Morning. The regional civil protection service is about to tender for small camera aircraft, to search woodland and flooded ground where a multicopter runs out of battery too soon. I want us to bid with an agile, electric, unmanned fixed-wing aircraft of 1 m span. Plan on 100 a year. They'll test a delivered sample against the figures below. They also want any spare wing to fit any aircraft, swapped in the field with one key.

It carries a 0.8 kg camera payload, up to 70 x 70 x 80 mm, and has to hold it at 4 g. The payload needs a clear view straight down, at least 40 mm across, and power from the aircraft. The pilot needs a live view forward with nothing in the way. We need an hour in the air at 70 km/h, and 20 minutes when they dash at 120 km/h. Aim for 1.7 kg without payload, and tell me if you miss it. With the wings off, the body must go into their case, 1000 x 450 x 300 mm inside; the wings travel in the lid.

There's no runway, so it lands on grass. Without payload one person throws it by hand, at about 10 m/s. With payload it goes off the catapult they already own: a level line with a 6 mm pin that leans 45 degrees forward, pulling with 110 N at most and letting go at 16 m/s. They fly in dry weather down to -20 °C. Their ground station uses 2.4 GHz for control and 5.8 GHz for video. How it's laid out, what it's made of and who makes it are up to you.

## Design

Positions are in mm: x runs aft with the nose at 6, y to the right, z up from the ground.

**1. What the flights ask of the airframe**
- I estimate 2.04 kg with cables and propeller, and 2.84 kg with payload. At 4 g the lift is 2.84 x 9.81 x 4 = 111 N.
- The catapult's 110 N gives 110 / 2.84 = 39 m/s², also 4 g.
- At 120 km/h the dynamic pressure is 680 Pa.
- Wing and canards have about 0.31 m². At 16 m/s and full mass the lift coefficient is 27.9 N / (157 Pa x 0.31 m²) = 0.57, which suits the catapult. A 10 m/s throw at 2.04 kg needs about 1.05, which is marginal.

**2. Propeller behind, small wing in front**
- A nose propeller would turn in the pilot's view, so the motor sits on the tail.
- A tailplane would then need booms round the propeller. A tailless wing would need the centre of mass near the spar, where payload, window and spar compete for room.
- Fixed canards at 3 degrees let the mass lie ahead of the wing's lift. The payload sits at x 367 and the main spar crosses behind it at x 480.
- The wing panels sweep forward. Their quarter-chord line runs from x 502 at the joint to 460 at the tip and averages 481, so the lift acts close to a straight spar. The tip's lift is still 20 mm ahead of it and twists the wing nose-up; that needs a load test.
- Two elevons give pitch and roll. The fin has no rudder.

**3. Balance by sliding the battery**
- I put the neutral point near x 399. At x 383 the margin is 16 / 281 = 5.7 % of the mean chord.
- The 600 g battery slides 35 mm, which moves the centre of mass 600 / 2041 x 35 = 10 mm. The payload moves it about 4 mm forward.

**4. A wing that comes off with one bolt**
- A one-piece 1 m wing doesn't fit the 450 mm case. The wings part at y 151, and with the spars drawn out the canards are widest, at 405 mm.
- The main spar is a 10 x 8 carbon tube, 836 long. With all the lift spread over the span, the moment at the middle is 111 x 1000 / 8 = 13,900 N mm; over 58 mm³ that is 240 MPa. Pultruded carbon stands more than twice that.
- A 6 x 4 tube at x 609 stops the wing from turning. One M4 bolt into a tab holds each wing; its key is 2.5 mm.
- Nylon shrinks in frost and carbon hardly does: 421 x 0.00011 x 40 K = 1.9 mm a side. The main spar has 3.5 mm of room at each end.

**5. Elevon drive**
- Full dynamic pressure on an elevon is 680 Pa x 0.299 x 0.065 m = 13 N. Acting a third of the chord behind the hinge, it gives about 0.3 N m.
- At 50 degrees of servo travel the 18 mm arm has 11.6 mm of lever, and the 25 mm horn, turned 33 degrees, has 21 mm. The servo holds 0.3 x 11.6 / 21 = 0.17 N m.
- The chosen servo gives 0.2 N m lasting and 0.45 at stall. A micro servo that stalls at 0.15 would not hold.
- Each elevon turns on a 3 mm carbon rod in bearings at both ends and in the middle.

**6. Motor, battery and propeller**
- The motor gives 0.25 N m at 12,000 rpm, or 314 W, and 0.38 N m at peak. At 1000 rpm per volt the peak draws 40 A. Speed controller and battery are good for 50 A, the plug for 60 A in short peaks.
- The battery holds 14.4 V x 10 Ah = 144 Wh.
- A 9 x 7 inch propeller reaches 40 mm below the ground line, because its axis is at z 74 and its radius is 114. So ours must fold (it isn't in the model yet), and the speed controller must be set to brake it when the pilot stops the motor before landing. Its pitch speed is 0.178 m x 200 = 35.6 m/s, or 128 km/h, so the dash has little in hand.
- A 1.9 mm aluminium plate carries the motor, so all eight screws clamp metal, and it spreads the heat.

**7. Shells without moulds**
- Foam or laminate would need moulds for some twenty different shells, many of them handed. At 100 aircraft a year I print them in PA12 powder, which also forms sleeves, hooks and ribs inside.
- Most skins are 0.75 mm, with crossed ribs in the three longest fuselage lengths. The hollows have openings for the powder.
- A machine room of 165 x 165 x 300 mm sets the glued seams: five fuselage lengths, and two lengths in each wing panel. Pins locate the seams; at the panel seam the spar's sleeve runs on as a pilot, so the bores stay in line.

**8. Belly for launching and landing**
- The catapult's pin enters a 45-degree seat at x 129 and drops out aft. It bears some 250 mm ahead of the centre of mass and 46 below, so a level line holds the nose about 10 degrees up.
- Two finger wells at x 345 to 399 serve the throw. The propeller follows half a metre behind that hand. A 10 m/s throw over some 1.5 m takes 2 x 1.5 / 10 = 0.3 s. The hand then swings on: if it slows as fast as it sped up, at 10 / 0.3 = 33 m/s², the tail passes it √(2 x 0.5 / 33) = 0.17 s later, 0.47 s in all. At 8 m/s the same sum gives 0.59 s. So the flight controller has to keep the motor off until 0.7 s after its accelerometer has felt the launch; what this delay costs the marginal throw has to be tested.
- A strip of polyurethane tape runs along the middle of the belly from x 150 to 816, cut out round the window. The window pane lies 12.5 mm above the ground.

**9. Leads and cooling**
- Motor leads follow the right wall and control leads mainly the left, in printed hooks. The compass sits in the right wing root, away from the battery.
- Air enters on top of the nose, is turned down onto the speed controller, and leaves at the tail.
- Flight controller, transmitter, payload and servo regulator each have a fuse. The main line has none, so an overloaded motor doesn't cut the controls.

**Making**
- PA12 powder printing: fuselage, hatch, wings, elevons, canards, fin, antenna clip. The hinges' end bores are drilled to 3.1 mm; the middle ones stay as printed.
- Filament printing in PETG: wing tabs and camera bracket.
- Laser: plywood trays, aluminium motor plate. Router: polycarbonate window, which a laser would scorch.
- Bent and threaded stainless wire: pushrods. FR4: power board.
- Bought: carbon, servos, motor, battery, electronics, fasteners.

**Assembly and service**
1. Pin and glue the fuselage; melt in the inserts; fit tape and window.
2. Slide in the waxed spars and glue the wing roots while these line them up; add canards, fin and battery tray.
3. Fit the motor on its plate, the camera, the board tray and the payload tray.
4. Build each wing on the bench with elevon, servo and linkage; plug in its servo, slide it on and bolt it.
5. Fit the propeller, balance, strap the battery and only then plug it in, close the magnetic hatch.

Board tray, payload tray, motor and wings come off again with screws. The battery tray is glued.

**Check against the brief**
- Span 1 m: met.
- Agile: roll rate to be worked out, then flown.
- Payload 0.8 kg at 4 g: the spar at 240 MPa meets it by calculation. So does the tray, if made of birch plywood with its face grain crosswise: 32 N x 84 mm / 4 over 33 mm³ at the window is 20 MPa, about half its strength; printed shells and glued seams to be tested.
- Payload room: met, on a 100 x 90 mm tray with about 105 mm above it. View down: met, 44 mm. Payload power: met, 14.4 V fused at 2 A.
- Forward view: met, the lens is 0.5 mm behind the nose's front face.
- Mass 1.7 kg: missed, at about 2.04 kg. The nylon shells are the main reason. Can you accept that, or should we cost moulds for lighter foam shells?
- One hour at 70 km/h: to be tested. I estimate 65 minutes; with 24 W for electronics and half the rest lost in motor and propeller, full payload needs a lift-to-drag ratio of 542 W / 60 W = 9. Drag must be worked out first, and cut if that fails.
- 20 minutes at 120 km/h: to be tested; estimate 24 minutes. Thrust at that speed needs a sum before release; too little calls for more pitch.
- Case: met, 865 x 405 x 245 mm without propeller. Wings in the lid: not shown; each is about 365 x 308 x 45 mm, so we must ask the lid's depth.
- Hand throw and catapult launch: to be tested; the throw is the weaker. If the wing can't reach 1.05 by calculation, it must grow or the mass fall.
- Grass landing: to be tested.
- Wing swap with one key: met. Any wing on any aircraft: to be tested on printed samples, after summing the scatter of the spars' 129 mm spacing against their 0.3 mm play; a slotted rear bore would give more.
- -20 °C: spar room met; battery output and the glued carbon rods in frost to be tested. A pack that cold loses more than the 5 minutes we have over the hour, so it must go in warm; the test must show whether it stays warm enough.
- Radio bands: met; range to be tested, and their station's protocols to be asked.
- 100 a year: not shown; machine hours and cost must be worked out before we bid.
- Open weak spot: servos and motor are unsealed. Will they land on wet grass? Then we need sealed ones.
- Overcharging: guarded against on the charging lead only. It could set alight a pack whose protection trips only on a short circuit. The board in ours also stops the charge at about 4.25 V a cell, just above full, on a separate charging lead that leaves the flight current alone and is tucked under a strap in flight. The charger isn't in the model yet; it must give 4 x 4.2 = 16.8 V and fit only that lead. The pack's XT60 has just a tag against charging, so the hazard stays open until the pack blocks charging there too.

design.py (build123d, millimetres) builds the pieces and their assembly, and ends with product, the parts list, where each made piece names the folder of its shop programs. Its other words: bodies: what moves as one, the first standing still; joins: how the copies of a body hold; joints: a tree, each at 0 in the pose drawn; holds_by: the pair that keeps a setting, or hand, or load; loose: taken away before the rest moves; loops: pins that close a linkage; cables: drawn only; order: each copy with the way it comes from, and how far; show: about six seconds of the product at work; carries: the load of its use; yearly: how many are made in a year; spec: the ratings, loads, sizes and flows of such a product; drives: what moves each axis; tools: tool points with their payload; balances: it walks, flies, swims or balances. Part 1 of 3:

FILE: design.py
"""Canard pusher camera aircraft of 1 m span. x runs aft, y to the right wing, z up from the floor."""
import functools
import math

from build123d import *


# ---------------------------------------------------------------- printed shells
SKIN = 0.75
FLANGE, FLANGE_WIDTH = 0.8, 3.5  # glue face at each seam
RIB_DEPTH = 3.5  # crossed ribs inside the skin
PLAY, GLUE = 0.3, 0.1  # on the diameter of a printed hole; a glue line
PIN_D, PIN_LENGTH, PIN_INSET = 1.75, 12, 4  # seam pins
PIN_ANGLES, HATCH_PIN_ANGLES = (12, 168, 270), (55, 125)  # round each seam
PILOT_WALL, PILOT_LAP = 1.1, 10  # a spar's sleeve runs on across a glued seam, into a socket

# ---------------------------------------------------------------- fuselage
# x, half width, belly, back, height of the widest line
HULL = [(6, 19, 60, 82, 71), (10, 29, 53, 85, 68), (18, 37, 46, 89, 65), (35, 46, 38, 95, 62), (70, 59, 24, 106, 57),
        (115, 72, 9, 118, 52), (185, 79, 1, 129, 48), (270, 78, 0.4, 134, 47), (390, 73, 0.4, 131, 47), (490, 62, 4, 122, 50),
        (590, 50, 11, 115, 56), (685, 39, 22, 110, 63), (755, 30, 36, 106, 70), (795, 28, 41, 103, 72), (822, 26, 49, 100, 74)]
FULL_ABOVE, FULL_BELOW = 2.7, 3.8  # 2 is an ellipse, 6 nearly a square
NOSE_X, TAIL_X = HULL[0][0], HULL[-1][0]
PLATE = 1.9  # the motor plate's sheet, 0.075 inch
SEAMS = (NOSE_X, 106, 270, 522, 758, TAIL_X - PLATE)  # glued lengths that fit the printer's room
HATCH_FRONT, HATCH_REAR, HATCH_GAP = 111, 477, 0.4
HATCH_CORNERS = ((66, 36), (60, 40))  # length and height of the front and rear curve
SILL_Z, SILL_Y = 82, 58
LIP, LIP_PLAY, LIP_LEAD_IN = 1.1, 0.4, (3, 5)  # the hatch's lips; their lead-in, inward and down
NOTCH_X, NOTCH_Z, NOTCH_Y, NOTCH_D = 459, 89, 50, 22  # finger notch under the hatch's right rear corner
MAGNET_D, MAGNET_H, MAGNET_Y, MAGNET_XS = 6, 3, 63.5, (195, 385)
INLET_FRONT, INLET_LIP, INLET_DEPTH, INLET_WIDTHS = 32, 75, 7, (10, 28)
RECESS, FLUTE, RECESS_D = ((767, 19, 102), (824, 17, 96)), ((767, 28, 90), (804, 27.5, 88)), 7  # ends of the two grooves on each side of the tail
FLOOR_Z, KEEL_Y, KEEL, SPINE = 16, 42, 0.8, 1.2  # the two keels under the trays, and the one on the middle of the belly
WELL, WELL_Y, WELL_WALL = (345, 399), 62, 0.9  # two finger wells in the belly at the centre of mass, for the throw
# The catapult's pin bears 250 mm ahead of the centre of mass and 46 below it, so a level line holds the nose 10 degrees up, as in slow flight.
TOW_X, TOW_D, TOW_DEPTH, TOW_SLOPE, TOW_WALL = 129, 6, 14, 45, 1.8  # seat of that pin, which drops out aft
WINDOW_D, PANE_D, PANE, PANE_LEDGE = 44, 50, 2, 1.5  # the payload camera looks down through the belly
PANE_Z, WINDOW_RAMP = FLOOR_Z - PANE_LEDGE - PANE, 11  # the pane lies high in a well, whose rear wall rides over grit
TAIL_KEEL, TAIL_FRAMES, TAIL_FRAME = 7, (569, 616, 690), 6  # inside the belly, where a flared landing touches first
HOOKS, HOOK_Z, HOOK_INSET, HOOK_EYE = {-1: (160, 340, 440), 1: (340, 440)}, 42, 14, 12  # cable hooks on the left and right wall
VANE, VANE_HALF = ((233, 135), (263, 88)), 28  # turns the inlet's air down onto the speed controller and the transmitter

# ---------------------------------------------------------------- wing
WING_Z, CAMBER, EDGE = 57, 0.12, 0.9  # EDGE: thickness of a trailing edge
JOINT_Y, TIP_Y, HALF_SPAN = 151, 455, 500
SPLIT_Y = 303  # a glued seam in each panel, for the printer's room
# y, leading edge, trailing edge, thickness, droop of the leading edge
ROOT = [(21, 305, 749, 42, 20), (45, 328, 742, 41, 20), (70, 358, 735, 39, 19), (83, 379, 731, 37, 18), (98, 402, 727, 34, 15),
        (108, 414, 724, 32, 12), (122, 425, 720, 29, 7), (137, 431, 715, 26, 3), (JOINT_Y, 433, 711, 25, 1)]
PANEL = [ROOT[-1], (TIP_Y, 403, 631, 21, 1)]
TIP = [(403, 479), (410, 488), (426, 495), (460, HALF_SPAN), (494, 499), (544, 495), (597, 489), (631, 485)]  # x and y of its outline
TIP_SAG, TIP_CORNER = 5, (622, 487)
END_RIB, MID_RIB_Y = 0.8, 104
ROOT_FLANGE, RIB_RIM = 8, 3.5  # what the windows leave of the rib that is glued to the fuselage, and of the others
# x of the two centres of each window
ROOT_WINDOWS, MID_WINDOWS = ((411, 426), (453, 456), (541, 586), (630, 662)), ((433, 459), (502, 504), (542, 588), (626, 680))
END_WINDOWS, PANEL_WINDOWS, SPLIT_WINDOWS = ((557, 594), (622, 638)), ((448, 463),), ((433, 462), (497, 507), (530, 554), (579, 588))
TIP_WINDOWS = ((489, 496), (543, 546))
PEGS, PEG_D, PEG_LENGTH, PEG_SLOT = ((394, 45), (688, WING_Z)), 4, 4, 5.5  # x and z; they clock the wing roots on the fuselage
SPAR_X, SPAR_Z, SPAR_D, SPAR_BORE, SPAR_LENGTH = 480, 59, 10, 8, 840
REAR_SPAR_X, REAR_SPAR_Z, REAR_SPAR_D, REAR_SPAR_BORE, REAR_SPAR_LENGTH = 609, 58, 6, 4, 440
SPAR_END, SPAR_LEAD_IN = 1.5, 1.5  # room at each end of a spar, and the cone at the mouth of its bore
SPAR_CUT, REAR_SPAR_CUT = SPAR_LENGTH - 4, REAR_SPAR_LENGTH - 2  # the tubes are cut short, since frost shrinks the nylon and not the carbon
SLEEVE_SLOT_HIGH, SLEEVE_SLOT_YS = 7, (176, 209, 242, 275, 334, 367, 400)  # let the powder out of the main spar's sleeve
WEBS = ((SPAR_X, SPAR_X), (531, 506), (602, 533))  # x at the panel's root and tip
WEB_SLOT, WEB_SLOT_HIGHS, WEB_SLOT_YS = 26, (14, 11), (190, 222, 254, 285, 322, 356, 390, 424)  # lighten the two rear webs
TAB_X, TAB_Z, TAB_WIDTH, TAB_HEIGHT, TAB_INNER, TAB_OUTER = 505, 53.5, 12, 7, 135, 174  # wing lock
BOLT_Y, BOLT_SEAT_Z = 142, 50
LEAD_X, LEAD_Z, LEAD_HOLE = 539, 55, 10  # way of the servo lead
SERVO_SOCKET, SERVO_PLUG, SERVO_PLUG_OUT = (9.6, 17, 4), (8, 14, 2.6), 4  # where the wing parts
SPLIT_PIN = Vector((WEBS[2][0] + WEBS[2][1]) / 2, SPLIT_Y, WING_Z + 1)
TIP_SPIGOTS, TIP_SPIGOT_HIGH, TIP_LAP = ((448, 40), (519.5, 21)), 9, 8  # x and length of the tip's two spigots

# ---------------------------------------------------------------- elevons and their linkage
HINGE_X, HINGE_SWEEP = 650, 16
HINGE = Location((HINGE_X, JOINT_Y, WING_Z), (0, 0, HINGE_SWEEP))  # x aft, y along the hinge
HINGE_WAY = Vector(0, 1, 0).rotate(Axis.Z, HINGE_SWEEP)
HINGE_ROD_D, HINGE_ROD_FROM, HINGE_ROD_LENGTH, HINGE_BORE = 3, -6, 333, 3.1  # the rod is trimmed and its bores are drilled to size
HINGE_ROD_SET, HINGE_ROD_CUT = HINGE_ROD_FROM + 1, HINGE_ROD_LENGTH - 4  # it is clamped clear of both floors, so that the wing can shrink along it
ELEVON_NOSE, COVE_GAP, COVE_LIP, LUG = 6.3, 0.9, 4, 7.5
ELEVON_FROM, ELEVON_TO = 154, 452.7  # the nose swings 1 mm outboard, and the gap takes the print's scatter too
ELEVON_TRAVEL, LUG_GAP, LUG_D = 36, 1.3, 10
KNUCKLE_AT, KNUCKLE, KNUCKLE_D, KNUCKLE_NECK, KNUCKLE_PLAY, KNUCKLE_RIB = 153, 6, 6.4, 3.6, 0.3, 1.2  # middle hinge, which also holds the elevon endwise
ELEVON_WEB, ELEVON_VENT = 16, (11, 38)  # behind the hinge: the web, and the opening in each end that lets the powder out
ELEVON_SLOTS, ELEVON_SLOT = (82, 113, 144, 175, 206, 237, 268), (24, 4.5)  # in the web, along the hinge
SET_SCREW_D, SET_SCREW_LENGTH = 2, 3  # holds the hinge rod in the root lug
ELEVON_END, BUSH = (ELEVON_TO - JOINT_Y) / HINGE_WAY.Y, 8  # along the hinge; length of its bearings
SERVO_X, SERVO_Y, SERVO_Z = 561, 160, 67  # output axis, underside of the ears
SERVO_LENGTH, SERVO_WIDTH, SERVO_AXIS, SERVO_EARS, SERVO_PITCH, SERVO_EAR = 35, 15, 7.5, 50, 44, 2
SERVO_UP, SERVO_COLLAR, SERVO_SPLINE, SPLINE_D = 9, 4, 4, 6
SERVO_DOWN, SERVO_SCREW, SERVO_GROMMET = 16, 9.5, (2, 4.4, 2.6)
SERVO_LEDGE, SERVO_BOSS = 3, 5.6  # the panel's frame under the ears, and the bosses of their screws
SERVO_MID = SERVO_X - SERVO_AXIS + SERVO_LENGTH / 2
SERVO_TRAVEL = 50  # turns the elevon about 33 degrees each way
ARM, ARM_THICK = 18, 2
LINK_PLAY, LINK_LAND, LINK_FLARE = 0.05, 0.5, 0.5  # the holes of arm and horn are waisted
ARM_TOP = SERVO_Z + SERVO_UP + SERVO_COLLAR + SERVO_SPLINE + ARM_THICK
ROD_D, ROD_BEND, ROD_STEP, ROD_TAIL, ROD_THREAD, ROD_NUT = 2, 2, 5.5, 6, 16, 1.6
ROD_Z = ARM_TOP - ARM_THICK / 2 - ROD_STEP / 2
HORN_AFT, HORN_THICK, HORN_PIN_D, HORN_TONGUE, HORN_BASE = 1.5, 2, 1.6, (6, 18), (3, 20, 7)
HORN_FOOT = Rot(0, 5.6, 0) * Pos(0, 0, ELEVON_NOSE + 0.04)  # on the elevon's upper face
CLEVIS_LENGTH, CLEVIS_BARREL, CLEVIS_GRIP, CLEVIS_WIDTH, CLEVIS_SLOT = 30, 14, 10, 7, 3.6
ARM_TIP = Vector(SERVO_X, SERVO_Y, ARM_TOP - ARM_THICK / 2) + HINGE_WAY * ARM
ROD_AFT, HORN_STATION, _ = (HINGE.inverse() * Location(ARM_TIP)).position  # the rod runs square to the hinge
LINK = HORN_AFT - ROD_AFT
ROD_END = LINK - CLEVIS_LENGTH + CLEVIS_GRIP

# ---------------------------------------------------------------- canards and fin
CANARD_Y, CANARD_X, CANARD_Z, INCIDENCE = 93, 83, 58.5, 3
CANARD_AT = Pos(CANARD_X, 0, CANARD_Z) * Rot(0, INCIDENCE, 0) * Pos(-CANARD_X, 0, 0)
STUB = [(40, 42, 167, 12, 0), (CANARD_Y, 56, 168, 10, 0)]
CANARD = [STUB[-1], (191, 82, 171, 8, 0)]
CANARD_TIP = [CANARD[-1], (196, 85, 158, 7, 0), (200, 90, 141, 5, 0), (202.5, 99, 120, 2, 0)]
CANARD_ROD_D, CANARD_ROD_LENGTH, CANARD_PIN_X = 4, 320, 128
FIN_X, FIN_Z, FIN_SLOPE = 533, 120, 3.3
FIN_AT = Pos(FIN_X, 0, FIN_Z) * Rot(0, FIN_SLOPE, 0) * Rot(90, 0, 0)  # x aft, y up the fin
# height, leading edge, trailing edge, thickness, no droop
FIN = [(0, 0, 273, 11, 0), (21, 44, 271, 10, 0), (53, 86, 267, 8.5, 0), (83, 111, 264, 7, 0), (106, 132, 262, 6, 0),
       (124, 156, 260, 4.5, 0), (135, 190, 259, 3, 0), (139, 236, 258, 1.5, 0)]
FIN_BLEND = (-4, -30, 275, 24, 0)  # the fin's foot runs out into the back
FIN_VENTS = ((84, 80, 6.6), (162, 36, 5.4), (203, 13, 4.2))  # place along the root, length, width
FIN_ROD_D, FIN_ROD_LENGTH, FIN_RODS = 3, 165, ((135, -89), (190, -77))  # place along the root, foot

# ---------------------------------------------------------------- motor and antennas
MOTOR_Z, MOTOR_D, MOTOR_H, MOTOR_OPEN, MOTOR_STUD, MOTOR_SHAFT = 74, 43, 29, 12, 20, 5  # MOTOR_OPEN: where the bell begins
PROPELLER_HUB = 8  # the nut stands off the bell by this much, held by its nylon ring, until the propeller goes under it
MOTOR_BASE, MOTOR_STATOR, MOTOR_STACK, MOTOR_TUBE, MOTOR_CIRCLE = 4, 35, 12, 15, 25
MOTOR_BEARING, MOTOR_BEARING_ZS, MOTOR_VENT = (11, 4), (1, 21), 15.5
PLATE_CIRCLE, PLATE_ANGLES, PLATE_BOSS = 48, (30, 150, 225, 315), 7.5  # its screws pass outside the bell
PLATE_CORNERS, PLATE_VENT, PLATE_COLLAR = (20, 15), (11, 6), (14, 9)  # upper and lower radius; air slots; the collar round the motor's leads
MOTOR_AT = Location((TAIL_X, 0, MOTOR_Z), (0, 90, 0))
MAST_X, MAST_Z, MAST_SEAT, MAST_HEIGHT, MAST_PLUG, STALK_D, CAP = 491, 123, 3, 95, 15, 6.5, (24, 20)
SMA_D, SMA_PITCH, SMA_THREAD, SMA_NUT = 6.35, 0.706, 8.5, 3  # SMA, 1/4-36 UNS
DIPOLE_X, DIPOLE_Y, DIPOLE_Z, DIPOLE_LENGTH, DIPOLE_D, DIPOLE_FEED = 419, -105, 63, 62, 3, 16
CLIP_HEIGHT, CLIP_SPIGOT = 9, (6.4, 4.5)
SLEEVE_X, SLEEVE_Y, SLEEVE_Z, SLEEVE_D, SLEEVE_LENGTH = 421, -60, SILL_Z + 0.3, 4, 12
SLEEVE_BORE, SLEEVE_SLIT = 1.6, 0.9

# ---------------------------------------------------------------- equipment
CAMERA_X, CAMERA_Z, CAMERA, CAMERA_DEPTH, LENS_D = 20, 72.5, 19, 14, 11
LENS_X = NOSE_X + 1.5
BRACKET_Z, BRACKET_END, BRACKET_WALL, BRACKET_SCREW_X = 61, 50, 1.8, 42
CHEEK_Y = CAMERA / 2 + BRACKET_WALL
# With canards and fuselage counted, the neutral point lies near x = 399. Ready to fly, with a 30 g propeller, the centre of mass
# lies at x = 383; the battery's travel sets it between 380 and 390, and 0.8 kg on the payload tray brings it 4 mm forward.
TRAY, TRAY_HALF, TRAY_SLOT = 2, 45, 2.2
BATTERY_TRAY, BOARD_TRAY, PAYLOAD_TRAY = (108, 199), (203, 315), (317, 417)  # from and to
PAYLOAD_X = sum(PAYLOAD_TRAY) / 2
BOARD_SCREWS = [(x, y) for x in (210, 277) for y in (-39, 39)]
PAYLOAD_SCREWS = [(x, y) for x in (PAYLOAD_TRAY[0] + 10, PAYLOAD_TRAY[1] - 10) for y in (-39, 39)]
TRAY_SCREWS = BOARD_SCREWS + PAYLOAD_SCREWS
DECK_Z = FLOOR_Z + TRAY
BATTERY = (75, 90, 44)  # 4 x 2 cells 21700 (21.3 x 70.8) with their tabs, insulators, protection board and sleeve
BATTERY_TRAVEL, BATTERY_SET = 35, 10  # along its tray, and where it is strapped as drawn
BATTERY_FLOOR, BATTERY_KEEL_Y, BATTERY_RIBS, BATTERY_WINDOW = 20, 50, (122, 145, 182), (75, 44)
PAD, PAD_Y = (88, 14, 1), 31  # a strip under each side of the battery
STOP_X, STOP, STOP_TOP, STOP_PAD, STOP_GUSSETS = 87, 1.2, 64, (3, 80, 34), (15, 36)  # padded bulkhead ahead of the battery
BATTERY_X, BATTERY_Z = STOP_X + STOP_PAD[0] + BATTERY_SET + BATTERY[0] / 2, BATTERY_FLOOR + TRAY + PAD[2]
REAR_STOP_X, REAR_STOP_TOP = STOP_X + STOP_PAD[0] + BATTERY_TRAVEL + BATTERY[0], BATTERY_Z + 12
REAR_STOP, REAR_STOP_Y = 1.6, 32  # a post behind each corner of the battery
STRAP_XS, STRAP_WIDTH, STRAP = (134, 156), 16, 1.2  # both lie on the battery over its whole travel
PLUG, PLUG_PITCH, PLUG_HOLE = (8, 15.6, 16), 7.2, 4.5  # XT60
STACK_X, STACK_PITCH, BOARD, LOW_SPACER, HIGH_SPACER = 243, 30.5, 1.6, 4, 10
POWER_BOARD, BOARD_CORNER, CONTROLLER, SOCKET_HEIGHT = (76, 62), 3, 36, 4
POWER_Z = DECK_Z + LOW_SPACER
CONTROLLER_Z = POWER_Z + BOARD + HIGH_SPACER
WIRE_PITCH, WIRE_HOLE = 8.8, 3  # of the speed controller's pads
# middles of the connectors on the power board and on the flight controller
POWER_PORTS = {"battery": (-33, 8), "motor": (33, 8), "video": (33, -8), "payload": (25, -13), "controller": (0, -26.5),
               "left servo": (24, -24), "right servo": (28.5, -24), "throttle": (33, -24)}
CONTROLLER_PORTS = {"camera": (-15, -5), "satellite": (-15, 5), "receiver": (15, -5), "power": (0, -15), "video": (15, 5), "payload": (0, -9)}
PLUG_POSTS = [(POWER_PORTS["battery"][0], POWER_PORTS["battery"][1] + y) for y in (-15, 15)]  # take the push and pull on the battery plug
MODULE, TIE = (26, 38, 8), (3, 1)  # speed controller and video transmitter; their cable ties
ESC_AT, TRANSMITTER_AT = (STACK_X + 54, 21), (STACK_X + 54, -21)
BULLETS, BULLET_D, BULLET_PIN, BULLET_BODY = [(x, 14.5) for x in (-6, 0, 6)], 3.5, 6, 12  # the motor's plugs on the speed controller
RECEIVER_AT, RECEIVER = (434, -35), (20, 11, 4)
SATELLITE_AT, SATELLITE = Vector(459.5, 139.5, 53), (22, 22, 8)  # in the right wing root, far from the battery and its leads
PAYLOAD_SOCKET_AT, PAYLOAD_SOCKET = Vector(356, -51.5, FLOOR_Z), (12, 11, 6)  # on the roof of the left finger well
SKID, SKID_THICK = ((150, 22), (320, 35), (410, 35), (560, 18), (816, 11)), 0.4  # x and half width of the belly's wear strip

UP = (Align.CENTER, Align.CENTER, Align.MIN)
DOWN = (Align.CENTER, Align.CENTER, Align.MAX)


# ================================================================ lines and lofts
def blend(rows, at):
    """The row at any place, on curves that pass through the given rows and never overshoot them."""
    rates = [[(v - u) / (b[0] - a[0]) for u, v in zip(a, b)] for a, b in zip(rows, rows[1:])]
    slopes = [rates[0], *([2 * p * q / (p + q) if p * q > 0 else 0 for p, q in zip(a, b)] for a, b in zip(rates, rates[1:])), rates[-1]]
    k = sum(at > row[0] for row in rows[1:-1])
    h = rows[k + 1][0] - rows[k][0]
    t = (at - rows[k][0]) / h
    return [(1 + 2 * t) * (1 - t) ** 2 * a + t * (1 - t) ** 2 * h * p + t * t * (3 - 2 * t) * b + t * t * (t - 1) * h * q
            for a, b, p, q in zip(rows[k], rows[k + 1], slopes[k], slopes[k + 1])]


def steps(first, last, count):
    return [first + (last - first) * k / count for k in range(count + 1)]


def curve(points, tangents=None):
    return Edge.make_spline(points, tangents, parameters=list(range(len(points))), scale=False)


def on_hull(x, angle, inset=0.0):
    """A point of the fuselage at x, so many degrees up from the right side, and inset under the skin."""
    c, s = math.cos(math.radians(angle)), math.sin(math.radians(angle))
    n = FULL_ABOVE if s > 0 else FULL_BELOW
    r = (abs(c) ** n + abs(s) ** n) ** (-1 / n)

    def at(place):
        _, half, belly, back, mid = blend(HULL, place)
        high = back - mid if s > 0 else mid - belly
        normal = Vector(0, math.copysign(abs(c) ** (n - 1), c) / half, math.copysign(abs(s) ** (n - 1), s) / high)
        return Vector(x, half * r * c, mid + high * r * s), normal.normalized()

    point, normal = at(x)
    slope = (at(x + 1)[0] - at(x - 1)[0]).dot(normal) / 2
    return point - normal * inset * math.hypot(1, slope)


def section(x, inset=0.0):
    halves = []
    for start, way in ((0, 1), (180, -1)):
        rise = (on_hull(x, start + 1, inset) - on_hull(x, start, inset)).length * 15
        halves.append(curve([on_hull(x, a, inset) for a in steps(start, start + 180, 12)], [(0, 0, way * rise), (0, 0, -way * rise)]))
    return Wire(halves)


@functools.cache
def hull(number, inset=0.0):
    """One of the five lengths of the fuselage, solid."""
    first, last = SEAMS[number], SEAMS[number + 1]
    places = [first + (last - first) * t ** 1.5 for t in steps(0, 1, 6)] if number == 0 else steps(first, last, 3)
    return Solid.make_loft([section(x, inset) for x in places])


def surface(row, s, side, camber=0.0, wall=0.0, swept=1.0):
    """Height of a reflexed section's upper or lower side at the fraction s of its chord, or of the room inside its wall;
    swept thickens the wall where the leading edge runs at a slant."""
    _, lead, trail, thick, droop = row

    def outside(s):
        half = 5 * thick * (0.2969 * math.sqrt(s) - 0.126 * s - 0.3516 * s ** 2 + 0.2843 * s ** 3 - 0.1036 * s ** 4) + EDGE / 2 * s
        return camber * (trail - lead) * s * (1 - s) * (0.75 - s) - droop * (1 - s) ** 5 + side * half

    slope = (outside(s * 1.01) - outside(s * 0.99)) / (0.02 * s * (trail - lead)) if wall else 0
    return outside(s) - side * wall * math.hypot(1, slope * swept)


def foil(row, nose=0.0, **shape):
    """A wing section across y. With a wall, the room inside it, which begins nose behind the leading edge."""
    y, lead, trail, *_ = row
    last = max(s for s in steps(0.5, 1, 500) if surface(row, s, 1, **shape) - surface(row, s, -1, **shape) > 0.8) if nose else 1
    places = [u * u for u in steps(math.sqrt(nose / (trail - lead)), math.sqrt(last), 9)]
    upper, lower = ([Vector(lead + s * (trail - lead), y, surface(row, s, side, **shape)) for s in places] for side in (1, -1))
    edges = [curve(upper), Edge.make_line(upper[-1], lower[-1]), curve(lower[::-1])]
    return Wire(edges + [Edge.make_line(lower[0], upper[0])] if nose else edges)


def lifting(rows, places=None, **shape):
    """A wing, canard or fin about z = 0, through its rows or through sections at the given places."""
    rows = [blend(rows, y) for y in places] if places else rows
    return Solid.make_loft([foil(row, **shape) for row in rows], ruled=len(rows) == 2)


def wing(rows, places=None, **shape):
    return Pos(0, 0, WING_Z) * lifting(rows, places, camber=CAMBER, **shape)


def tip_body(wall=0.0):
    """The wing's section, rounded off outboard; with a wall, the room inside it."""
    row, wires = PANEL[-1], []
    for u in steps(0.11, 0.97, 13) if wall else steps(0.02, 1, 15):
        x = row[1] + u * u * (row[2] - row[1])
        top, bottom = (WING_Z + surface(row, u * u, side, CAMBER, wall) for side in (1, -1))
        reach, points = blend(TIP, x)[1] - TIP_Y, []
        for angle in steps(0, math.pi, 10):
            c, s = math.cos(angle), abs(math.sin(angle))
            r = (abs(c) ** 2.6 + s ** 2.6) ** (-1 / 2.6)
            out = (reach - wall * (1.8 + 6 * (1 - u) ** 6)) * r * s
            points.append(Vector(x, TIP_Y - 1 + out * (1 + 1 / reach), (top + bottom) / 2 + (top - bottom) / 2 * r * c - TIP_SAG * (1 - u * u) * (out / reach) ** 2))
        wires.append(Wire([curve(points), Edge.make_line(points[-1], points[0])]))
    return Solid.make_loft(wires)


ROOT_PLACES = (21, 48, 70, 87, 104, 120, 135, JOINT_Y)
FIN_PLACES = (0, 18, 42, 70, 98, 118, 130, 136, 139)


# ================================================================ plain tools
def block(x0, x1, y0=-600, y1=600, z0=-50, z1=300):
    return Solid.make_box(x1 - x0, y1 - y0, z1 - z0, Plane(origin=(x0, y0, z0)))


def bar(start, way, d, length):
    return Solid.make_cylinder(d / 2, length, Plane(origin=start, z_dir=way))


def collar(start, way, d0, d1, length):
    return Solid.make_cone(d0 / 2, d1 / 2, length, Plane(origin=start, z_dir=way))


def prism(points, way):
    return Solid.extrude(Face(Wire.make_polygon(points)), way)


def web(start, end, way):
    """A thin wall on the line from start to end, drawn out along way."""
    start, end = Vector(start), Vector(end)
    side = (end - start).cross(Vector(way)).normalized() * SKIN / 2
    return prism([start - side, end - side, end + side, start + side], way)


def both(*shapes):
    """Each shape and its image on the left."""
    return [*shapes, *(shape.mirror(Plane.XZ) for shape in shapes)]


def largest(shape):
    return max(shape.solids(), key=lambda solid: solid.volume)


def left(part):
    with BuildPart() as image:
        add(part)
        mirror(about=Plane.XZ, mode=Mode.REPLACE)
    return image.part


def length_of(number, less=0.0):
    return block(SEAMS[number] + less, SEAMS[number + 1] - less)


def pin_hole(centre, way=(1, 0, 0)):
    return bar(Vector(centre) - Vector(way) * (PIN_LENGTH / 2 + 0.4), way, PIN_D + PLAY, PIN_LENGTH + 0.8)


def spar_hole(x, z, d, length):
    return bar((x, -length / 2 - SPAR_END, z), (0, 1, 0), d + PLAY, length + 2 * SPAR_END)


def spar_vent(x, z, d, length):
    """Lets the powder out at the end of a spar's bore; the rim that is left stops the spar."""
    return bar((x, length / 2, z), (0, 1, 0), d, SPAR_END + 5)


def spar_mouth(x, z, d, way, size=SPAR_LEAD_IN, y=JOINT_Y):
    """The lead-in of a spar's bore; way points into the piece."""
    return collar((x, y, z), (0, way, 0), d + PLAY + 2 * size, d, 1.4 * size + PLAY)


def sleeve_end(length):
    return length / 2 + SPAR_END + 0.9


def pilot_d(d):
    return d + PLAY + 2 * PILOT_WALL


def spigot(x, z, d, first, last):
    """Along y, with a lead-in at its last end."""
    with BuildPart() as pin:
        Cylinder(d / 2, last - first, align=UP)
        chamfer(pin.edges().group_by(Axis.Z)[-1], 0.3)
    return Location((x, first, z), (-90, 0, 0)) * pin.part


def socket(x, z, d, first, last, wall=0.0):
    """Takes a spigot of d; with a wall, its boss."""
    return bar((x, first, z), (0, 1, 0), d + PLAY + 2 * wall, last - first)


def side_at(x):
    return blend(HULL, x)[1]


def rib_windows(rows, spans, rim, y=None):
    """Windows through the rib at y, or through the one on the fuselage's side. Each has two round ends, and keeps rim from the skin's face."""
    tools = []
    for span in spans:
        ends = []
        for x in span:
            row = blend(rows, y or side_at(x))
            top, bottom = (WING_Z + surface(row, (x - row[1]) / (row[2] - row[1]), side, CAMBER, rim) for side in (1, -1))
            ends.append((Vector(x, y - 1.5 if y else 0, (top + bottom) / 2), (top - bottom) / 2))
        (a, front), (b, rear) = ends
        way = (b - a).normalized()
        up, down = (way.rotate(Axis.Y, side * math.degrees(math.acos((front - rear) / (b - a).length))) for side in (-1, 1))
        outline = Wire([Edge.make_three_point_arc(a + down * front, a - way * front, a + up * front), Edge.make_line(a + up * front, b + up * rear),
                        Edge.make_three_point_arc(b + up * rear, b + way * rear, b + down * rear), Edge.make_line(b + down * rear, a + down * front)])
        tools.append(Solid.extrude(Face(outline), (0, 3 if y else MID_RIB_Y, 0)))
    return tools


# ================================================================ inside of the fuselage
def flange(x, way):
    """The glue face at a seam; way points into the piece."""
    opening = Solid.extrude(Face(Pos(-3 * way, 0, 0) * section(x + way * FLANGE, FLANGE_WIDTH)), (4 * way, 0, 0))
    return block(*sorted((x - way, x + way * FLANGE))) - opening


def pin_boss(x, way, angle):
    """Carries a seam pin, and runs out into the skin."""
    centre = on_hull(x, angle, PIN_INSET)
    out = (on_hull(x, angle) - centre).normalized()
    along, across, inner = Vector(way, 0, 0), out.cross(Vector(1, 0, 0)), centre - out * 2.3
    corners = [inner - along, inner + along * 7.6, inner + along * 14 + out * 13, inner - along + out * 13]
    return prism([corner - across * 2.3 for corner in corners], across * 4.6)


def crossed(first, last, low, high, across):
    """Walls that cross between low and high: on the sides (across "y") or on the belly and back ("z")."""
    places = steps(first, last, max(1, round((last - first) / 85)))
    point = (lambda x, v: (x, -100, v)) if across == "y" else (lambda x, v: (x, v, -10))
    walls = [web(point(a, u), point(b, v), (0, 200, 0) if across == "y" else (0, 0, 160))
             for a, b in zip(places, places[1:]) for u, v in ((low, high), (high, low))]
    return walls[0].fuse(*walls[1:])


@functools.cache
def hatch_zone(grow=0.0):
    """What the hatch takes of the fuselage, seen from the side."""
    (front_long, front_high), (rear_long, rear_high) = HATCH_CORNERS
    with BuildPart() as zone:
        with BuildSketch(Plane.XZ):
            with BuildLine():
                front = EllipticalCenterArc((HATCH_FRONT + front_long, SILL_Z + front_high), front_long + grow, front_high + grow, start_angle=180, arc_size=90)
                rear = EllipticalCenterArc((HATCH_REAR - rear_long, SILL_Z + rear_high), rear_long + grow, rear_high + grow, start_angle=270, arc_size=90)
                Line(front @ 1, rear @ 0)
                Polyline(rear @ 1, (HATCH_REAR + grow, 160), (HATCH_FRONT - grow, 160), front @ 0)
            make_face()
        extrude(amount=100, both=True)
    return zone.part


def sill_sides(y):
    return both(block(SEAMS[1], SEAMS[3], y, 100))


def magnet_places(number):
    return [(x, side * MAGNET_Y) for x in MAGNET_XS if SEAMS[number] < x < SEAMS[number + 1] for side in (1, -1)]


def magnet_bosses(number, way):
    """Each with a gusset to the skin."""
    z, shapes = SILL_Z + way * 0.5, []
    for x, y in magnet_places(number):
        out = math.copysign(27, y)
        gusset = prism([(x - 0.5, y, z), (x - 0.5, y + out, z), (x - 0.5, y + out, z + way * 29), (x - 0.5, y, z + way * 2)], (1, 0, 0))
        shapes.append(bar((x, y, z), (0, 0, way), MAGNET_D + 3, MAGNET_H + 0.6) + gusset)
    return shapes


def magnet_pockets(number):
    return [bar((x, y, SILL_Z - MAGNET_H), (0, 0, 1), MAGNET_D + PLAY, 2 * MAGNET_H + 0.1) for x, y in magnet_places(number)]


def spar_sleeve(x, z, d):
    """The spar slides through it; two collars spread its load into the fuselage wall."""
    half = side_at(x) + 2
    return bar((x, 1 - half, z), (0, 1, 0), d + PLAY + 2 * SKIN, 2 * half - 2).fuse(*both(collar((x, half, z), (0, -1, 0), d + 14, d + 3, 6)))


def within(number, places):
    return [place for place in places if SEAMS[number] < place[0] < SEAMS[number + 1]]


def root_spigots(number, x, z, d):
    """The spar's sleeve runs on into each wing root, and takes the wing's pull in shear; a peg clocks the root."""
    pegs = [spigot(place, high, PEG_D, side_at(place) - 5, side_at(place) + PEG_LENGTH) for place, high in within(number, PEGS)]
    return both(spigot(x, z, pilot_d(d), side_at(x) - 5, side_at(x) + PILOT_LAP), *pegs)


def hook_eye(x, side):
    return Vector(x, side * (side_at(x) - HOOK_INSET), HOOK_Z)


def hook(x, side):
    """An eye on the wall; the leads go in one by one through its slit."""
    with BuildPart() as eye:
        with BuildSketch(Plane.YZ.offset(x)):
            with Locations((hook_eye(x, side).Y, HOOK_Z)):
                Circle(HOOK_EYE / 2 + 2.5)
                with Locations((side * 12, 0)):
                    Rectangle(24, 8)
                Circle(HOOK_EYE / 2, mode=Mode.SUBTRACT)
                Rectangle(3.4, HOOK_EYE, align=(Align.CENTER, Align.MIN), mode=Mode.SUBTRACT)
        extrude(amount=1.5, both=True)
    return eye.part


def floor(x, top, half=80):
    return block(x - SKIN / 2, x + SKIN / 2, -half, half, z1=top)


def keels(first, last, y, top):
    return both(block(first, last, y - KEEL / 2, y + KEEL / 2, z1=top))


def spine(first, last, high):
    """A keel on the middle of the belly."""
    top = [(x, -SPINE / 2, blend(HULL, x)[2] + high) for x in steps(first, last, 6)]
    return prism([(first, -SPINE / 2, -1), *top, (last, -SPINE / 2, -1)], (0, SPINE, 0))


def belly_frame(x):
    return floor(x, blend(HULL, x)[4] - 5) - Solid.extrude(Face(Pos(-1, 0, 0) * section(x, TAIL_FRAME)), (2, 0, 0))


def bay_fittings(number):
    """The sill of the hatch, crossed ribs, the keels, floors and bosses that carry the trays, and the cable hooks."""
    first, last = SEAMS[number] + 9, SEAMS[number + 1] - 9
    ribs = [crossed(first, last, 24, SILL_Z - 3, "y"), crossed(first, last, 2 - KEEL_Y, KEEL_Y - 2, "z") & block(0, TAIL_X, z1=FLOOR_Z - 1)]
    screws = within(number, TRAY_SCREWS)
    return [[*keels(BOARD_TRAY[0] - 2, RECEIVER_AT[0] + 12, KEEL_Y, FLOOR_Z), *(hatch_zone(SKIN + 0.05) & side for side in sill_sides(SILL_Y))],
            [walls - hull(number, RIB_DEPTH) for walls in ribs], [floor(x, FLOOR_Z - 3, KEEL_Y) for x, y in screws if y > 0],
            [*(bar((x, y, FLOOR_Z), (0, 0, -1), 8.4, 7) for x, y in screws), *magnet_bosses(number, -1),
             *(hook(x, side) for x, side in within(number, [(x, side) for side in HOOKS for x in HOOKS[side]]))]]


def fuselage_room(number, fittings, skin=SKIN):
    """The hollow of one length, less its flanges, pin bosses and fittings."""
    ends = [(x, way) for x, way in ((SEAMS[number], 1), (SEAMS[number + 1], -1)) if x != SEAMS[0]]
    with BuildPart() as room:
        add(hull(number, skin))
        add([flange(x, way) for x, way in ends], mode=Mode.SUBTRACT)
        add([pin_boss(x, way, angle) for x, way in ends if x != SEAMS[-1] for angle in PIN_ANGLES], mode=Mode.SUBTRACT)
        for fitting in fittings:
            add(fitting, mode=Mode.SUBTRACT)
    return largest(room.part)


def seam_holes(number):
    return [pin_hole(on_hull(x, angle, PIN_INSET)) for x in SEAMS[number:number + 2] if x in SEAMS[1:-1] for angle in PIN_ANGLES]


def stubs(number, bush):
    """The canards' roots on one length, and their hollows, which open into the fuselage."""
    outer = (CANARD_AT * lifting(STUB)) & length_of(number)
    room = lifting(STUB, (STUB[0][0] + 10, CANARD_Y - END_RIB), wall=SKIN, nose=2, swept=1.1) - bush
    return both(outer), both(largest((CANARD_AT * room) & length_of(number, FLANGE)))


def fin_pad(number):
    return (FIN_AT * lifting([FIN_BLEND, FIN[0]])) & length_of(number)


def fin_bores():
    """In the fin's own frame."""
    return [bar((x, foot - 0.3, 0), (0, 1, 0), FIN_ROD_D + PLAY, FIN_ROD_LENGTH + 0.8) for x, foot in FIN_RODS]


def fin_vents(first, last):
    """Slots in the fin's foot, which let its powder out, and in the pad under it; in the fin's own frame."""
    with BuildPart() as slots:
        with BuildSketch(Plane.XZ.offset(-first)):
            for x, length, wide in FIN_VENTS:
                with Locations((x, 0)):
                    SlotOverall(length, wide)
        extrude(amount=first - last)
    return slots.part


def inlet(grow=0.0):
    """The sunken air inlet and a short duct under its lip; grow gives its walls."""
    front, lip = (Vector(x, 0, blend(HULL, x)[3] - depth) for x, depth in ((INLET_FRONT, -0.3), (INLET_LIP, INLET_DEPTH)))
    way = (lip - front).normalized()
    stations = ((front - way * 6 * grow, INLET_WIDTHS[0]), (lip, INLET_WIDTHS[1]), (lip + way * (10 - grow), INLET_WIDTHS[1]))
    edge = [point + Vector(0, width / 2 + grow * 1.5, -grow) for point, width in stations]
    return prism(edge + [Vector(p.X, -p.Y, p.Z) for p in edge[::-1]], (0, 0, 25))


def recesses(grow=0.0):
    troughs = []
    for front, rear in (map(Vector, ends) for ends in (RECESS, FLUTE)):
        with BuildPart() as trough:
            with BuildSketch():
                SlotCenterToCenter((rear - front).length, RECESS_D + 2 * grow)
                split(bisect_by=Plane.XZ)
            revolve(axis=Axis.X)
        troughs.append(Plane(origin=(front + rear) / 2, x_dir=rear - front, z_dir=(rear - front).cross(Vector(0, 0.6, 0.8))).location * trough.part)
    return both(*troughs)


def sleeve_notch():
    return bar((SLEEVE_X, 3 - SILL_Y, SLEEVE_Z), (0, -1, 0), SLEEVE_D + GLUE, 20)


def root_windows(number):
    """Through the fuselage's side and the wing root's inner rib; the leads pass here."""
    return rib_windows(ROOT, within(number, ROOT_WINDOWS), ROOT_FLANGE)


def battery_stop():
    """A bulkhead behind the canard rod, on four gussets; the camera goes in through its notch."""
    face, high = STOP_X - STOP / 2, CANARD_Z - CANARD_ROD_D
    wall = block(STOP_X - STOP, STOP_X, z1=STOP_TOP) - block(0, TAIL_X, -CHEEK_Y - 2.5, CHEEK_Y + 2.5, BRACKET_Z - 1.5)
    gussets = [prism([(face, y, 0), (face, y, high), (face - high, y, 0)], (0, SKIN, 0)) for y in STOP_GUSSETS]
    return wall.fuse(*both(*gussets))


def finger_notch(wall=0.0):
    return bar((NOTCH_X, NOTCH_Y - wall, NOTCH_Z), (0, 1, 0), NOTCH_D + 2 * wall, 25)


def finger_wells(wall=0.0):
    """The hand pinches the two keels, and pushes on the wells' front walls."""
    inner = KEEL_Y + WELL_WALL
    with BuildPart() as well:
        with BuildSketch(Plane.XY.offset(FLOOR_Z - WELL_WALL + wall)):
            with Locations((sum(WELL) / 2, (inner + WELL_Y) / 2)):
                RectangleRounded(WELL[1] - WELL[0] + 2 * wall, WELL_Y - inner + 2 * wall, 5 + wall)
        extrude(amount=-20)
    return both(well.part)


def tow_seat(wall=0.0):
    way = Vector(-1, 0, 0).rotate(Axis.Y, TOW_SLOPE)
    return bar(Vector(TOW_X, 0, blend(HULL, TOW_X)[2]) - way * 9, way, TOW_D + PLAY + 2 * wall, 9 + TOW_DEPTH + wall)


def window_well(wall=0.0):
    """From the belly up to the pane's ledge; with a wall, up to the payload tray."""
    radius = PANE_D / 2 + PLAY + wall
    with BuildPart() as well:
        with BuildSketch(Plane.XY.offset(-1)):
            with Locations((PAYLOAD_X + WINDOW_RAMP / 2, 0)):
                Circle(radius + WINDOW_RAMP / 2 + 0.5)
        with BuildSketch(Plane.XY.offset(PANE_Z)):
            with Locations((PAYLOAD_X, 0)):
                Circle(radius)
        loft()
        with Locations((PAYLOAD_X, 0, PANE_Z)):
            Cylinder(radius, PANE + (PANE_LEDGE if wall else 0), align=UP)
    return well.part


# ================================================================ fuselage
def make_nose():
    stub, stub_rooms = stubs(0, bar((CANARD_X, CANARD_Y - 6, 0), (0, 1, 0), CANARD_ROD_D + 3, 6))
    shelf = both(prism([(CAMERA_X, 8, 0), (CAMERA_X, 8, BRACKET_Z), (BRACKET_END - 2, 8, BRACKET_Z), (40, 8, 0)], (0, 1, 0)))
    well = [bar((BRACKET_SCREW_X, 0, 0), (0, 0, 1), 8.6, BRACKET_Z), floor(BRACKET_SCREW_X, BRACKET_Z - 1, 8.5)]
    room = fuselage_room(0, [[block(0, NOSE_X + 3.5), *shelf, inlet(0.8) - inlet()], well, battery_stop()], SKIN + 0.05)
    with BuildPart() as nose:
        add(hull(0))
        add(stub)
        add([room, *stub_rooms], mode=Mode.SUBTRACT)
        add(inlet() & block(0, INLET_LIP), mode=Mode.SUBTRACT)
        with BuildSketch(Plane.YZ.offset(NOSE_X)):
            with Locations((0, CAMERA_Z)):
                Circle(LENS_D / 2 + 0.7)
        extrude(amount=5, mode=Mode.SUBTRACT)
        with Locations(Location((BRACKET_SCREW_X, 0, 0), (180, 0, 0))):  # the camera bracket's screw goes in from below
            CounterBoreHole(3.6 / 2, 6.6 / 2, BRACKET_Z - TRAY, BRACKET_Z + 1)
        add([spar_hole(CANARD_X, CANARD_Z, CANARD_ROD_D, CANARD_ROD_LENGTH), *seam_holes(0)], mode=Mode.SUBTRACT)
    return nose.part


def make_front_fuselage():
    stub, stub_rooms = stubs(1, bar((CANARD_PIN_X, CANARD_Y - 7.6, 0), (0, 1, 0), 4.6, 8))
    cradle = [*keels(SEAMS[1], REAR_STOP_X + 1, BATTERY_KEEL_Y, BATTERY_FLOOR), *(floor(x, BATTERY_FLOOR, BATTERY_KEEL_Y) for x in BATTERY_RIBS)]
    x, y = REAR_STOP_X + 1, TRAY_HALF + 1
    stops = both(block(REAR_STOP_X, REAR_STOP_X + REAR_STOP, REAR_STOP_Y, BATTERY_KEEL_Y + 1, z1=REAR_STOP_TOP),
                 prism([(x, y, 0), (x, y, REAR_STOP_TOP - 1), (x + 20, y, 0)], (0, SKIN, 0)))
    tow = [tow_seat(TOW_WALL), spine(SEAMS[1] + 9, BATTERY_RIBS[-1], 8)]  # the keel spreads the catapult's pull
    room = fuselage_room(1, [*bay_fittings(1), cradle, stops, tow])
    with BuildPart() as body:
        add(hull(1))
        add(stub)
        add(stub_rooms, mode=Mode.SUBTRACT)
        add(hatch_zone(), mode=Mode.SUBTRACT)
        add(room, mode=Mode.SUBTRACT)
        with Locations(*((x, y, FLOOR_Z) for x, y in within(1, TRAY_SCREWS))):
            Hole(4 / 2, 5.8)  # M3 heat-set inserts
        add([*both(CANARD_AT * pin_hole((CANARD_PIN_X, CANARD_Y, 0), (0, 1, 0))), tow_seat(), *magnet_pockets(1), *seam_holes(1)], mode=Mode.SUBTRACT)
    return body.part


def make_centre_fuselage():
    x, y = RECEIVER_AT
    shelf = [block(x - 11, x + 11, -KEEL_Y, y + 6.5, FLOOR_Z - 1, FLOOR_Z), block(x - 0.5, x + 0.5, -KEEL_Y, y + 6, z1=FLOOR_Z - 0.5)]
    rim = flange(HATCH_REAR + 2, 1) & block(HATCH_REAR + 1.9, MAST_X, z0=SILL_Z)
    under_mast = collar((MAST_X, 0, MAST_Z - MAST_SEAT), (0, 0, 1), 12, 16, 4)
    room = fuselage_room(2, [*bay_fittings(2), [*shelf, rim, under_mast, spar_sleeve(SPAR_X, SPAR_Z, SPAR_D)],
                             [*finger_wells(WELL_WALL), finger_notch(WELL_WALL), window_well(WELL_WALL)]])
    with BuildPart() as body:
        add(hull(2))
        add(collar((MAST_X, 0, MAST_Z), (0, 0, -1), 13, 16, 2.5))
        add(root_spigots(2, SPAR_X, SPAR_Z, SPAR_D))
        add(hatch_zone(), mode=Mode.SUBTRACT)
        add(room, mode=Mode.SUBTRACT)
        with Locations(*((x, y, FLOOR_Z) for x, y in within(2, TRAY_SCREWS))):
            Hole(4 / 2, 5.8)  # M3 heat-set inserts
        with Locations((MAST_X, 0, MAST_Z)):
            Hole(6.6 / 2, MAST_SEAT + 1)  # SMA bulkhead socket
        with Locations((PAYLOAD_X, 0, FLOOR_Z)):
            Hole(WINDOW_D / 2, PANE_LEDGE + 1)
        add([*finger_wells(), finger_notch(), window_well(), *both(*root_windows(2))], mode=Mode.SUBTRACT)
        add([spar_hole(SPAR_X, SPAR_Z, SPAR_D, SPAR_LENGTH), sleeve_notch(), *magnet_pockets(2), *seam_holes(2)], mode=Mode.SUBTRACT)
    return body.part


def make_rear_fuselage():
    ribs = crossed(SEAMS[3] + 34, SEAMS[4] - 20, 42, 94, "y") - hull(3, RIB_DEPTH)
    sockets = [FIN_AT * collar((x, y, 0), (0, way, 0), 11, 6, 9) for x, foot in FIN_RODS for y, way in ((1, -1), (foot - 5, 1))]
    belly = [spine(SEAMS[3], SEAMS[4], TAIL_KEEL), *map(belly_frame, TAIL_FRAMES)]
    room = fuselage_room(3, [ribs, belly, [*sockets, spar_sleeve(REAR_SPAR_X, REAR_SPAR_Z, REAR_SPAR_D)]])
    with BuildPart() as body:
        add(hull(3))
        add(fin_pad(3))
        add(root_spigots(3, REAR_SPAR_X, REAR_SPAR_Z, REAR_SPAR_D))
        add(room, mode=Mode.SUBTRACT)
        add([*both(*root_windows(3)), FIN_AT * fin_vents(-5, 1)], mode=Mode.SUBTRACT)
        add([spar_hole(REAR_SPAR_X, REAR_SPAR_Z, REAR_SPAR_D, REAR_SPAR_LENGTH), *(FIN_AT * bore for bore in fin_bores()), *seam_holes(3)], mode=Mode.SUBTRACT)
    return body.part


def plate_screws():
    """On the tail's last seam: x points away from the motor's axis and z aft."""
    ways = [Vector(0, 1, 0).rotate(Axis.X, angle) for angle in PLATE_ANGLES]
    return [Plane(Vector(SEAMS[-1], 0, MOTOR_Z) + way * PLATE_CIRCLE / 2, way, (1, 0, 0)).location for way in ways]


def plate_bosses(grow=0.0):
    half = PLATE_BOSS / 2 + grow
    return [place * block(-half, 15, -half, half, -8, 1) for place in plate_screws()]

def make_tail_cone():
    room = fuselage_room(4, [recesses(0.9), plate_bosses(), spine(SEAMS[4], SEAMS[5], TAIL_KEEL - 2)], 0.9)
    lead_z, (wide, high) = MOTOR_Z - MOTOR_VENT, PLATE_COLLAR
    with BuildPart() as cone:
        add(hull(4))
        add(fin_pad(4))
        add(recesses(), mode=Mode.SUBTRACT)
        add(room, mode=Mode.SUBTRACT)
        with BuildSketch(Plane.XY.offset(RECESS[1][2] - 7)):
            with Locations(*((790, side * 17.5) for side in (-1, 1))):
                SlotOverall(36, 3.6)  # the cooling air leaves through the floor of the recesses
        extrude(amount=10, mode=Mode.SUBTRACT)
        # a collar locates the motor plate and keeps the leads off its edge
        add(block(SEAMS[-1] - 2, SEAMS[-1], -2, 2, blend(HULL, SEAMS[-1])[2] + 0.5, lead_z - high / 2 + 0.6))
        with BuildSketch(Plane.YZ.offset(SEAMS[-1] - 2)):
            with Locations((0, lead_z)):
                SlotOverall(wide, high)
                SlotOverall(wide - 1.8, high - 1.8, mode=Mode.SUBTRACT)
        extrude(amount=2 + PLATE - 0.2)
        with Locations(*plate_screws()):
            Hole(3.5 / 2, 6.9)  # M2.5 heat-set inserts
        add(seam_holes(4), mode=Mode.SUBTRACT)
    return cone.part


def make_motor_plate():
    """Sheet, about the motor's axis with y up: all eight screws clamp metal, and it spreads the motor's heat."""
    _, half, belly, back, _ = HULL[-1]
    with BuildPart() as plate:
        with BuildSketch() as face:
            with Locations((0, (belly + back) / 2 - MOTOR_Z)):
                Rectangle(2 * half, back - belly)
            fillet(face.vertices().group_by(Axis.Y)[-1], PLATE_CORNERS[0])
            fillet(face.vertices().group_by(Axis.Y)[0], PLATE_CORNERS[1])
            with Locations(*((side * RECESS[1][1], RECESS[1][2] - MOTOR_Z) for side in (-1, 1))):
                Circle(RECESS_D / 2, mode=Mode.SUBTRACT)
            with Locations(*(Vector(PLATE_CIRCLE / 2, 0).rotate(Axis.Z, angle) for angle in PLATE_ANGLES)):
                Circle(2.9 / 2, mode=Mode.SUBTRACT)
            Circle(4.5, mode=Mode.SUBTRACT)  # clears the shaft's collar
            with PolarLocations(MOTOR_CIRCLE / 2, 4, 45):
                Circle(3.4 / 2, mode=Mode.SUBTRACT)
            with PolarLocations(MOTOR_VENT, 3, 0, 270):
                SlotOverall(*PLATE_VENT, rotation=90, mode=Mode.SUBTRACT)
            with Locations((0, -MOTOR_VENT)):
                SlotOverall(PLATE_COLLAR[0] + 2 * PLAY, PLATE_COLLAR[1] + 2 * PLAY, mode=Mode.SUBTRACT)
        extrude(amount=PLATE)
    return plate.part


def vane():
    (x0, z0), (x1, z1) = VANE
    cheek = prism([(x0, VANE_HALF - 1.5, z0), (x1, VANE_HALF - 1.5, z1 + 0.3), (x1, VANE_HALF - 1.5, z0)], (0, SKIN, 0))
    return [web((x0, -VANE_HALF, z0), (x1, -VANE_HALF, z1), (0, 2 * VANE_HALF, 0)), *both(cheek)]


def lips(first, last):
    """They stand inside the sill, and their slopes centre the hatch as it is set down."""
    y, z, (inward, down) = SILL_Y - LIP_PLAY, SILL_Z - 1.5, LIP_LEAD_IN
    outside = [Vector(first, y, SILL_Z + 0.6), Vector(first, y, z), Vector(first, y - inward, z - down)]
    return both(prism(outside + [point - Vector(0, LIP, 0) for point in outside[::-1]], (last - first, 0, 0)))


def hatch(number, way):
    seam, lower = SEAMS[2], Pos(0, 0, -HATCH_GAP / 2)
    far = HATCH_FRONT if way < 0 else HATCH_REAR
    ribs = (crossed(*sorted((seam + way * 9, far - way * 14)), -46, 46, "z") & block(0, TAIL_X, z0=SILL_Z)) - hull(number, RIB_DEPTH)
    mouth = hull(number, RIB_DEPTH + 0.5) - sill_sides(SILL_Y - LIP_PLAY - LIP)
    rim = length_of(number, -1) - lower * hatch_zone(-HATCH_GAP - SKIN - 0.05) - mouth  # broad on the sill, narrow round the end
    with BuildPart() as room:
        add(hull(number, SKIN))
        add(flange(seam, way), mode=Mode.SUBTRACT)
        add(rim, mode=Mode.SUBTRACT)
        if within(number, [(NOTCH_X,)]):  # the ledge that the finger lifts
            add(block(NOTCH_X - NOTCH_D / 2 - 2, NOTCH_X + NOTCH_D / 2 + 2, NOTCH_Y - 1, 100) - lower * hatch_zone(-HATCH_GAP - 1.5), mode=Mode.SUBTRACT)
        add([ribs, *magnet_bosses(number, 1), *(pin_boss(seam, way, angle) for angle in HATCH_PIN_ANGLES)], mode=Mode.SUBTRACT)
        if within(number, VANE):
            add(vane(), mode=Mode.SUBTRACT)
    with BuildPart() as lid:
        add(hull(number))
        add(lower * hatch_zone(-HATCH_GAP), mode=Mode.INTERSECT)
        add(room.part, mode=Mode.SUBTRACT)
        add(lips(*sorted((seam + way * 10, seam + way * 50))))
        add([*magnet_pockets(number), *(pin_hole(on_hull(seam, angle, PIN_INSET)) for angle in HATCH_PIN_ANGLES), sleeve_notch()], mode=Mode.SUBTRACT)
    return lid.part


def make_front_hatch():
    return hatch(1, -1)


def make_rear_hatch():
    return hatch(2, 1)


# ================================================================ wing
def tab_slot(grow=0.0):
    side = TAB_WIDTH / 2 + PLAY / 2 + grow
    return block(TAB_X - side, TAB_X + side, TAB_INNER - 0.4 - grow, TAB_OUTER + 0.2 + grow, TAB_Z - grow, TAB_Z + TAB_HEIGHT + 0.2 + grow)


def wing_root(number, x, z, d, fittings):
    """One of the two lengths of the root fairing, on the spar at x, z. Its inner rib is glued to the fuselage, for the printer's room"""
    flange_rib = hull(number, -GLUE - FLANGE) - root_windows(number)
    mouth, (peg_x, peg_z) = side_at(x) + PILOT_LAP, within(number, PEGS)[0]
    with BuildPart() as room:
        add(wing(ROOT, ROOT_PLACES, wall=SKIN, nose=2.4, swept=2.4))
        add(block(SEAMS[number] + FLANGE, SEAMS[number + 1] - FLANGE, 0, JOINT_Y - END_RIB), mode=Mode.INTERSECT)
        add(flange_rib, mode=Mode.SUBTRACT)
        add([socket(x, z, pilot_d(d), 0, mouth, FLANGE), block(x - SKIN / 2, x + SKIN / 2, 0, mouth - 0.5)], mode=Mode.SUBTRACT)
        add([block(0, TAIL_X, MID_RIB_Y, MID_RIB_Y + SKIN), *fittings], mode=Mode.SUBTRACT)
    with BuildPart() as root:
        add(wing(ROOT, ROOT_PLACES))
        add(length_of(number), mode=Mode.INTERSECT)
        add(hull(number, -GLUE), mode=Mode.SUBTRACT)
        add(room.part, mode=Mode.SUBTRACT)
        with BuildSketch(Plane.YZ.offset(SEAMS[3])):
            for y, up, high in ((82, 2, 24), (127, 2.5, 17)):
                with Locations((y, WING_Z + up)):
                    SlotOverall(37, high)
        extrude(amount=2, both=True, mode=Mode.SUBTRACT)
        add([*rib_windows(ROOT, within(number, MID_WINDOWS), RIB_RIM, MID_RIB_Y), *rib_windows(ROOT, within(number, END_WINDOWS), RIB_RIM, JOINT_Y)], mode=Mode.SUBTRACT)
        add(socket(x, z, pilot_d(d), 0, mouth + 1), mode=Mode.SUBTRACT)
        with BuildSketch(Plane.XZ):  # the peg's slot points at the spar, and takes the scatter of their distance
            with Locations((peg_x, peg_z)):
                SlotOverall(PEG_SLOT, PEG_D + PLAY, math.degrees(math.atan2(z - peg_z, x - peg_x)))
        extrude(amount=-side_at(peg_x) - PEG_LENGTH, mode=Mode.SUBTRACT)
    return root.part


def front_wing_root(*fittings):
    lock = block(TAB_X - TAB_WIDTH / 2 - 1.4, TAB_X + TAB_WIDTH / 2 + 1.4, TAB_INNER - 1.6, JOINT_Y, z1=TAB_Z + TAB_HEIGHT + 1.5)
    with BuildPart() as root:
        add(wing_root(2, SPAR_X, SPAR_Z, SPAR_D, [lock, bar((SPAR_X, JOINT_Y, SPAR_Z), (0, -1, 0), SPAR_D + 3, 6), *fittings]))
        add([tab_slot(0.2) & block(0, TAIL_X, z0=TAB_Z), spar_hole(SPAR_X, SPAR_Z, SPAR_D, SPAR_LENGTH)], mode=Mode.SUBTRACT)
        add(spar_mouth(SPAR_X, SPAR_Z, SPAR_D, -1, 0.5), mode=Mode.SUBTRACT)
        with Locations(Location((TAB_X, BOLT_Y, BOLT_SEAT_Z - 8), (180, 0, 0))):
            CounterBoreHole(4.5 / 2, 8.2 / 2, 8, 14)
    return root.part


def make_right_front_wing_root():
    """The satellite receiver slides onto a shelf in it, and the wing shuts it in."""
    x, y, z = SATELLITE_AT
    half = SATELLITE[0] / 2
    shelf = [block(x - half, x + half, y - half, JOINT_Y, z - SKIN, z), block(x - SKIN / 2, x + SKIN / 2, y - half, JOINT_Y, z1=z - SKIN / 2)]
    with BuildPart() as root:
        add(front_wing_root(*shelf))
        add(block(x - half - PLAY, x + half + PLAY, y, JOINT_Y + 1, z, z + SATELLITE[2] + 2 * PLAY), mode=Mode.SUBTRACT)
    return root.part


def make_left_front_wing_root():
    with BuildPart() as root:
        add(left(front_wing_root()))
        add([tool.mirror(Plane.XZ) for tool in rib_windows(ROOT, PANEL_WINDOWS, RIB_RIM, JOINT_Y)], mode=Mode.SUBTRACT)
        with Locations((DIPOLE_X, DIPOLE_Y, DIPOLE_Z)):  # seat of the antenna clip
            Cylinder(5, 10, align=DOWN)
            Cylinder(6, 5, align=UP, mode=Mode.SUBTRACT)
            Hole((CLIP_SPIGOT[0] + PLAY) / 2, CLIP_SPIGOT[1] + 0.5)
    return root.part


@functools.cache
def make_right_rear_wing_root():
    wide, _, high = SERVO_SOCKET
    holder = block(LEAD_X - wide / 2 - 1.3, LEAD_X + wide / 2 + 1.3, JOINT_Y - 8, JOINT_Y, z1=LEAD_Z + high / 2 + 1.3)
    rod_end = HINGE.position + HINGE_WAY * HINGE_ROD_FROM
    stop = Vector((HINGE_X + rod_end.X) / 2, rod_end.Y - 0.6, WING_Z)  # a pocket for the end by which the hinge rod is drawn
    with BuildPart() as root:
        add(wing_root(3, REAR_SPAR_X, REAR_SPAR_Z, REAR_SPAR_D,
                      [bar((REAR_SPAR_X, JOINT_Y, REAR_SPAR_Z), (0, -1, 0), REAR_SPAR_D + 3, 6), holder, bar(stop - Vector(0, 1.2, 0), (0, 1, 0), 8.2, 9)]))
        add([spar_hole(REAR_SPAR_X, REAR_SPAR_Z, REAR_SPAR_D, REAR_SPAR_LENGTH), bar(stop, (0, 1, 0), 6.2, 9)], mode=Mode.SUBTRACT)
        add(spar_mouth(REAR_SPAR_X, REAR_SPAR_Z, REAR_SPAR_D, -1, 0.5), mode=Mode.SUBTRACT)
        with Locations((LEAD_X, JOINT_Y, LEAD_Z)):
            Box(wide + PLAY, 18, high + PLAY, mode=Mode.SUBTRACT)
    return root.part


def make_left_rear_wing_root():
    return left(make_right_rear_wing_root())


def cove(grow=0.0):
    with BuildPart() as tool:
        with BuildSketch(Plane.XZ.offset(40)):
            Circle(ELEVON_NOSE + COVE_GAP + grow)
            with Locations((-COVE_LIP - grow, 0)):
                Rectangle(100, 40, align=(Align.MIN, Align.CENTER))
        extrude(amount=-400)
    return HINGE * tool.part


def hinge_bore(wall=0.0):
    return HINGE * bar((0, HINGE_ROD_FROM, 0), (0, 1, 0), HINGE_BORE + 2 * wall, HINGE_ROD_LENGTH + 0.2 + wall)


def middle_bore():
    """As printed: its play lets the third bearing lie a little off the line."""
    return HINGE * bar((0, KNUCKLE_AT - 20, 0), (0, 1, 0), HINGE_ROD_D + PLAY, 40)
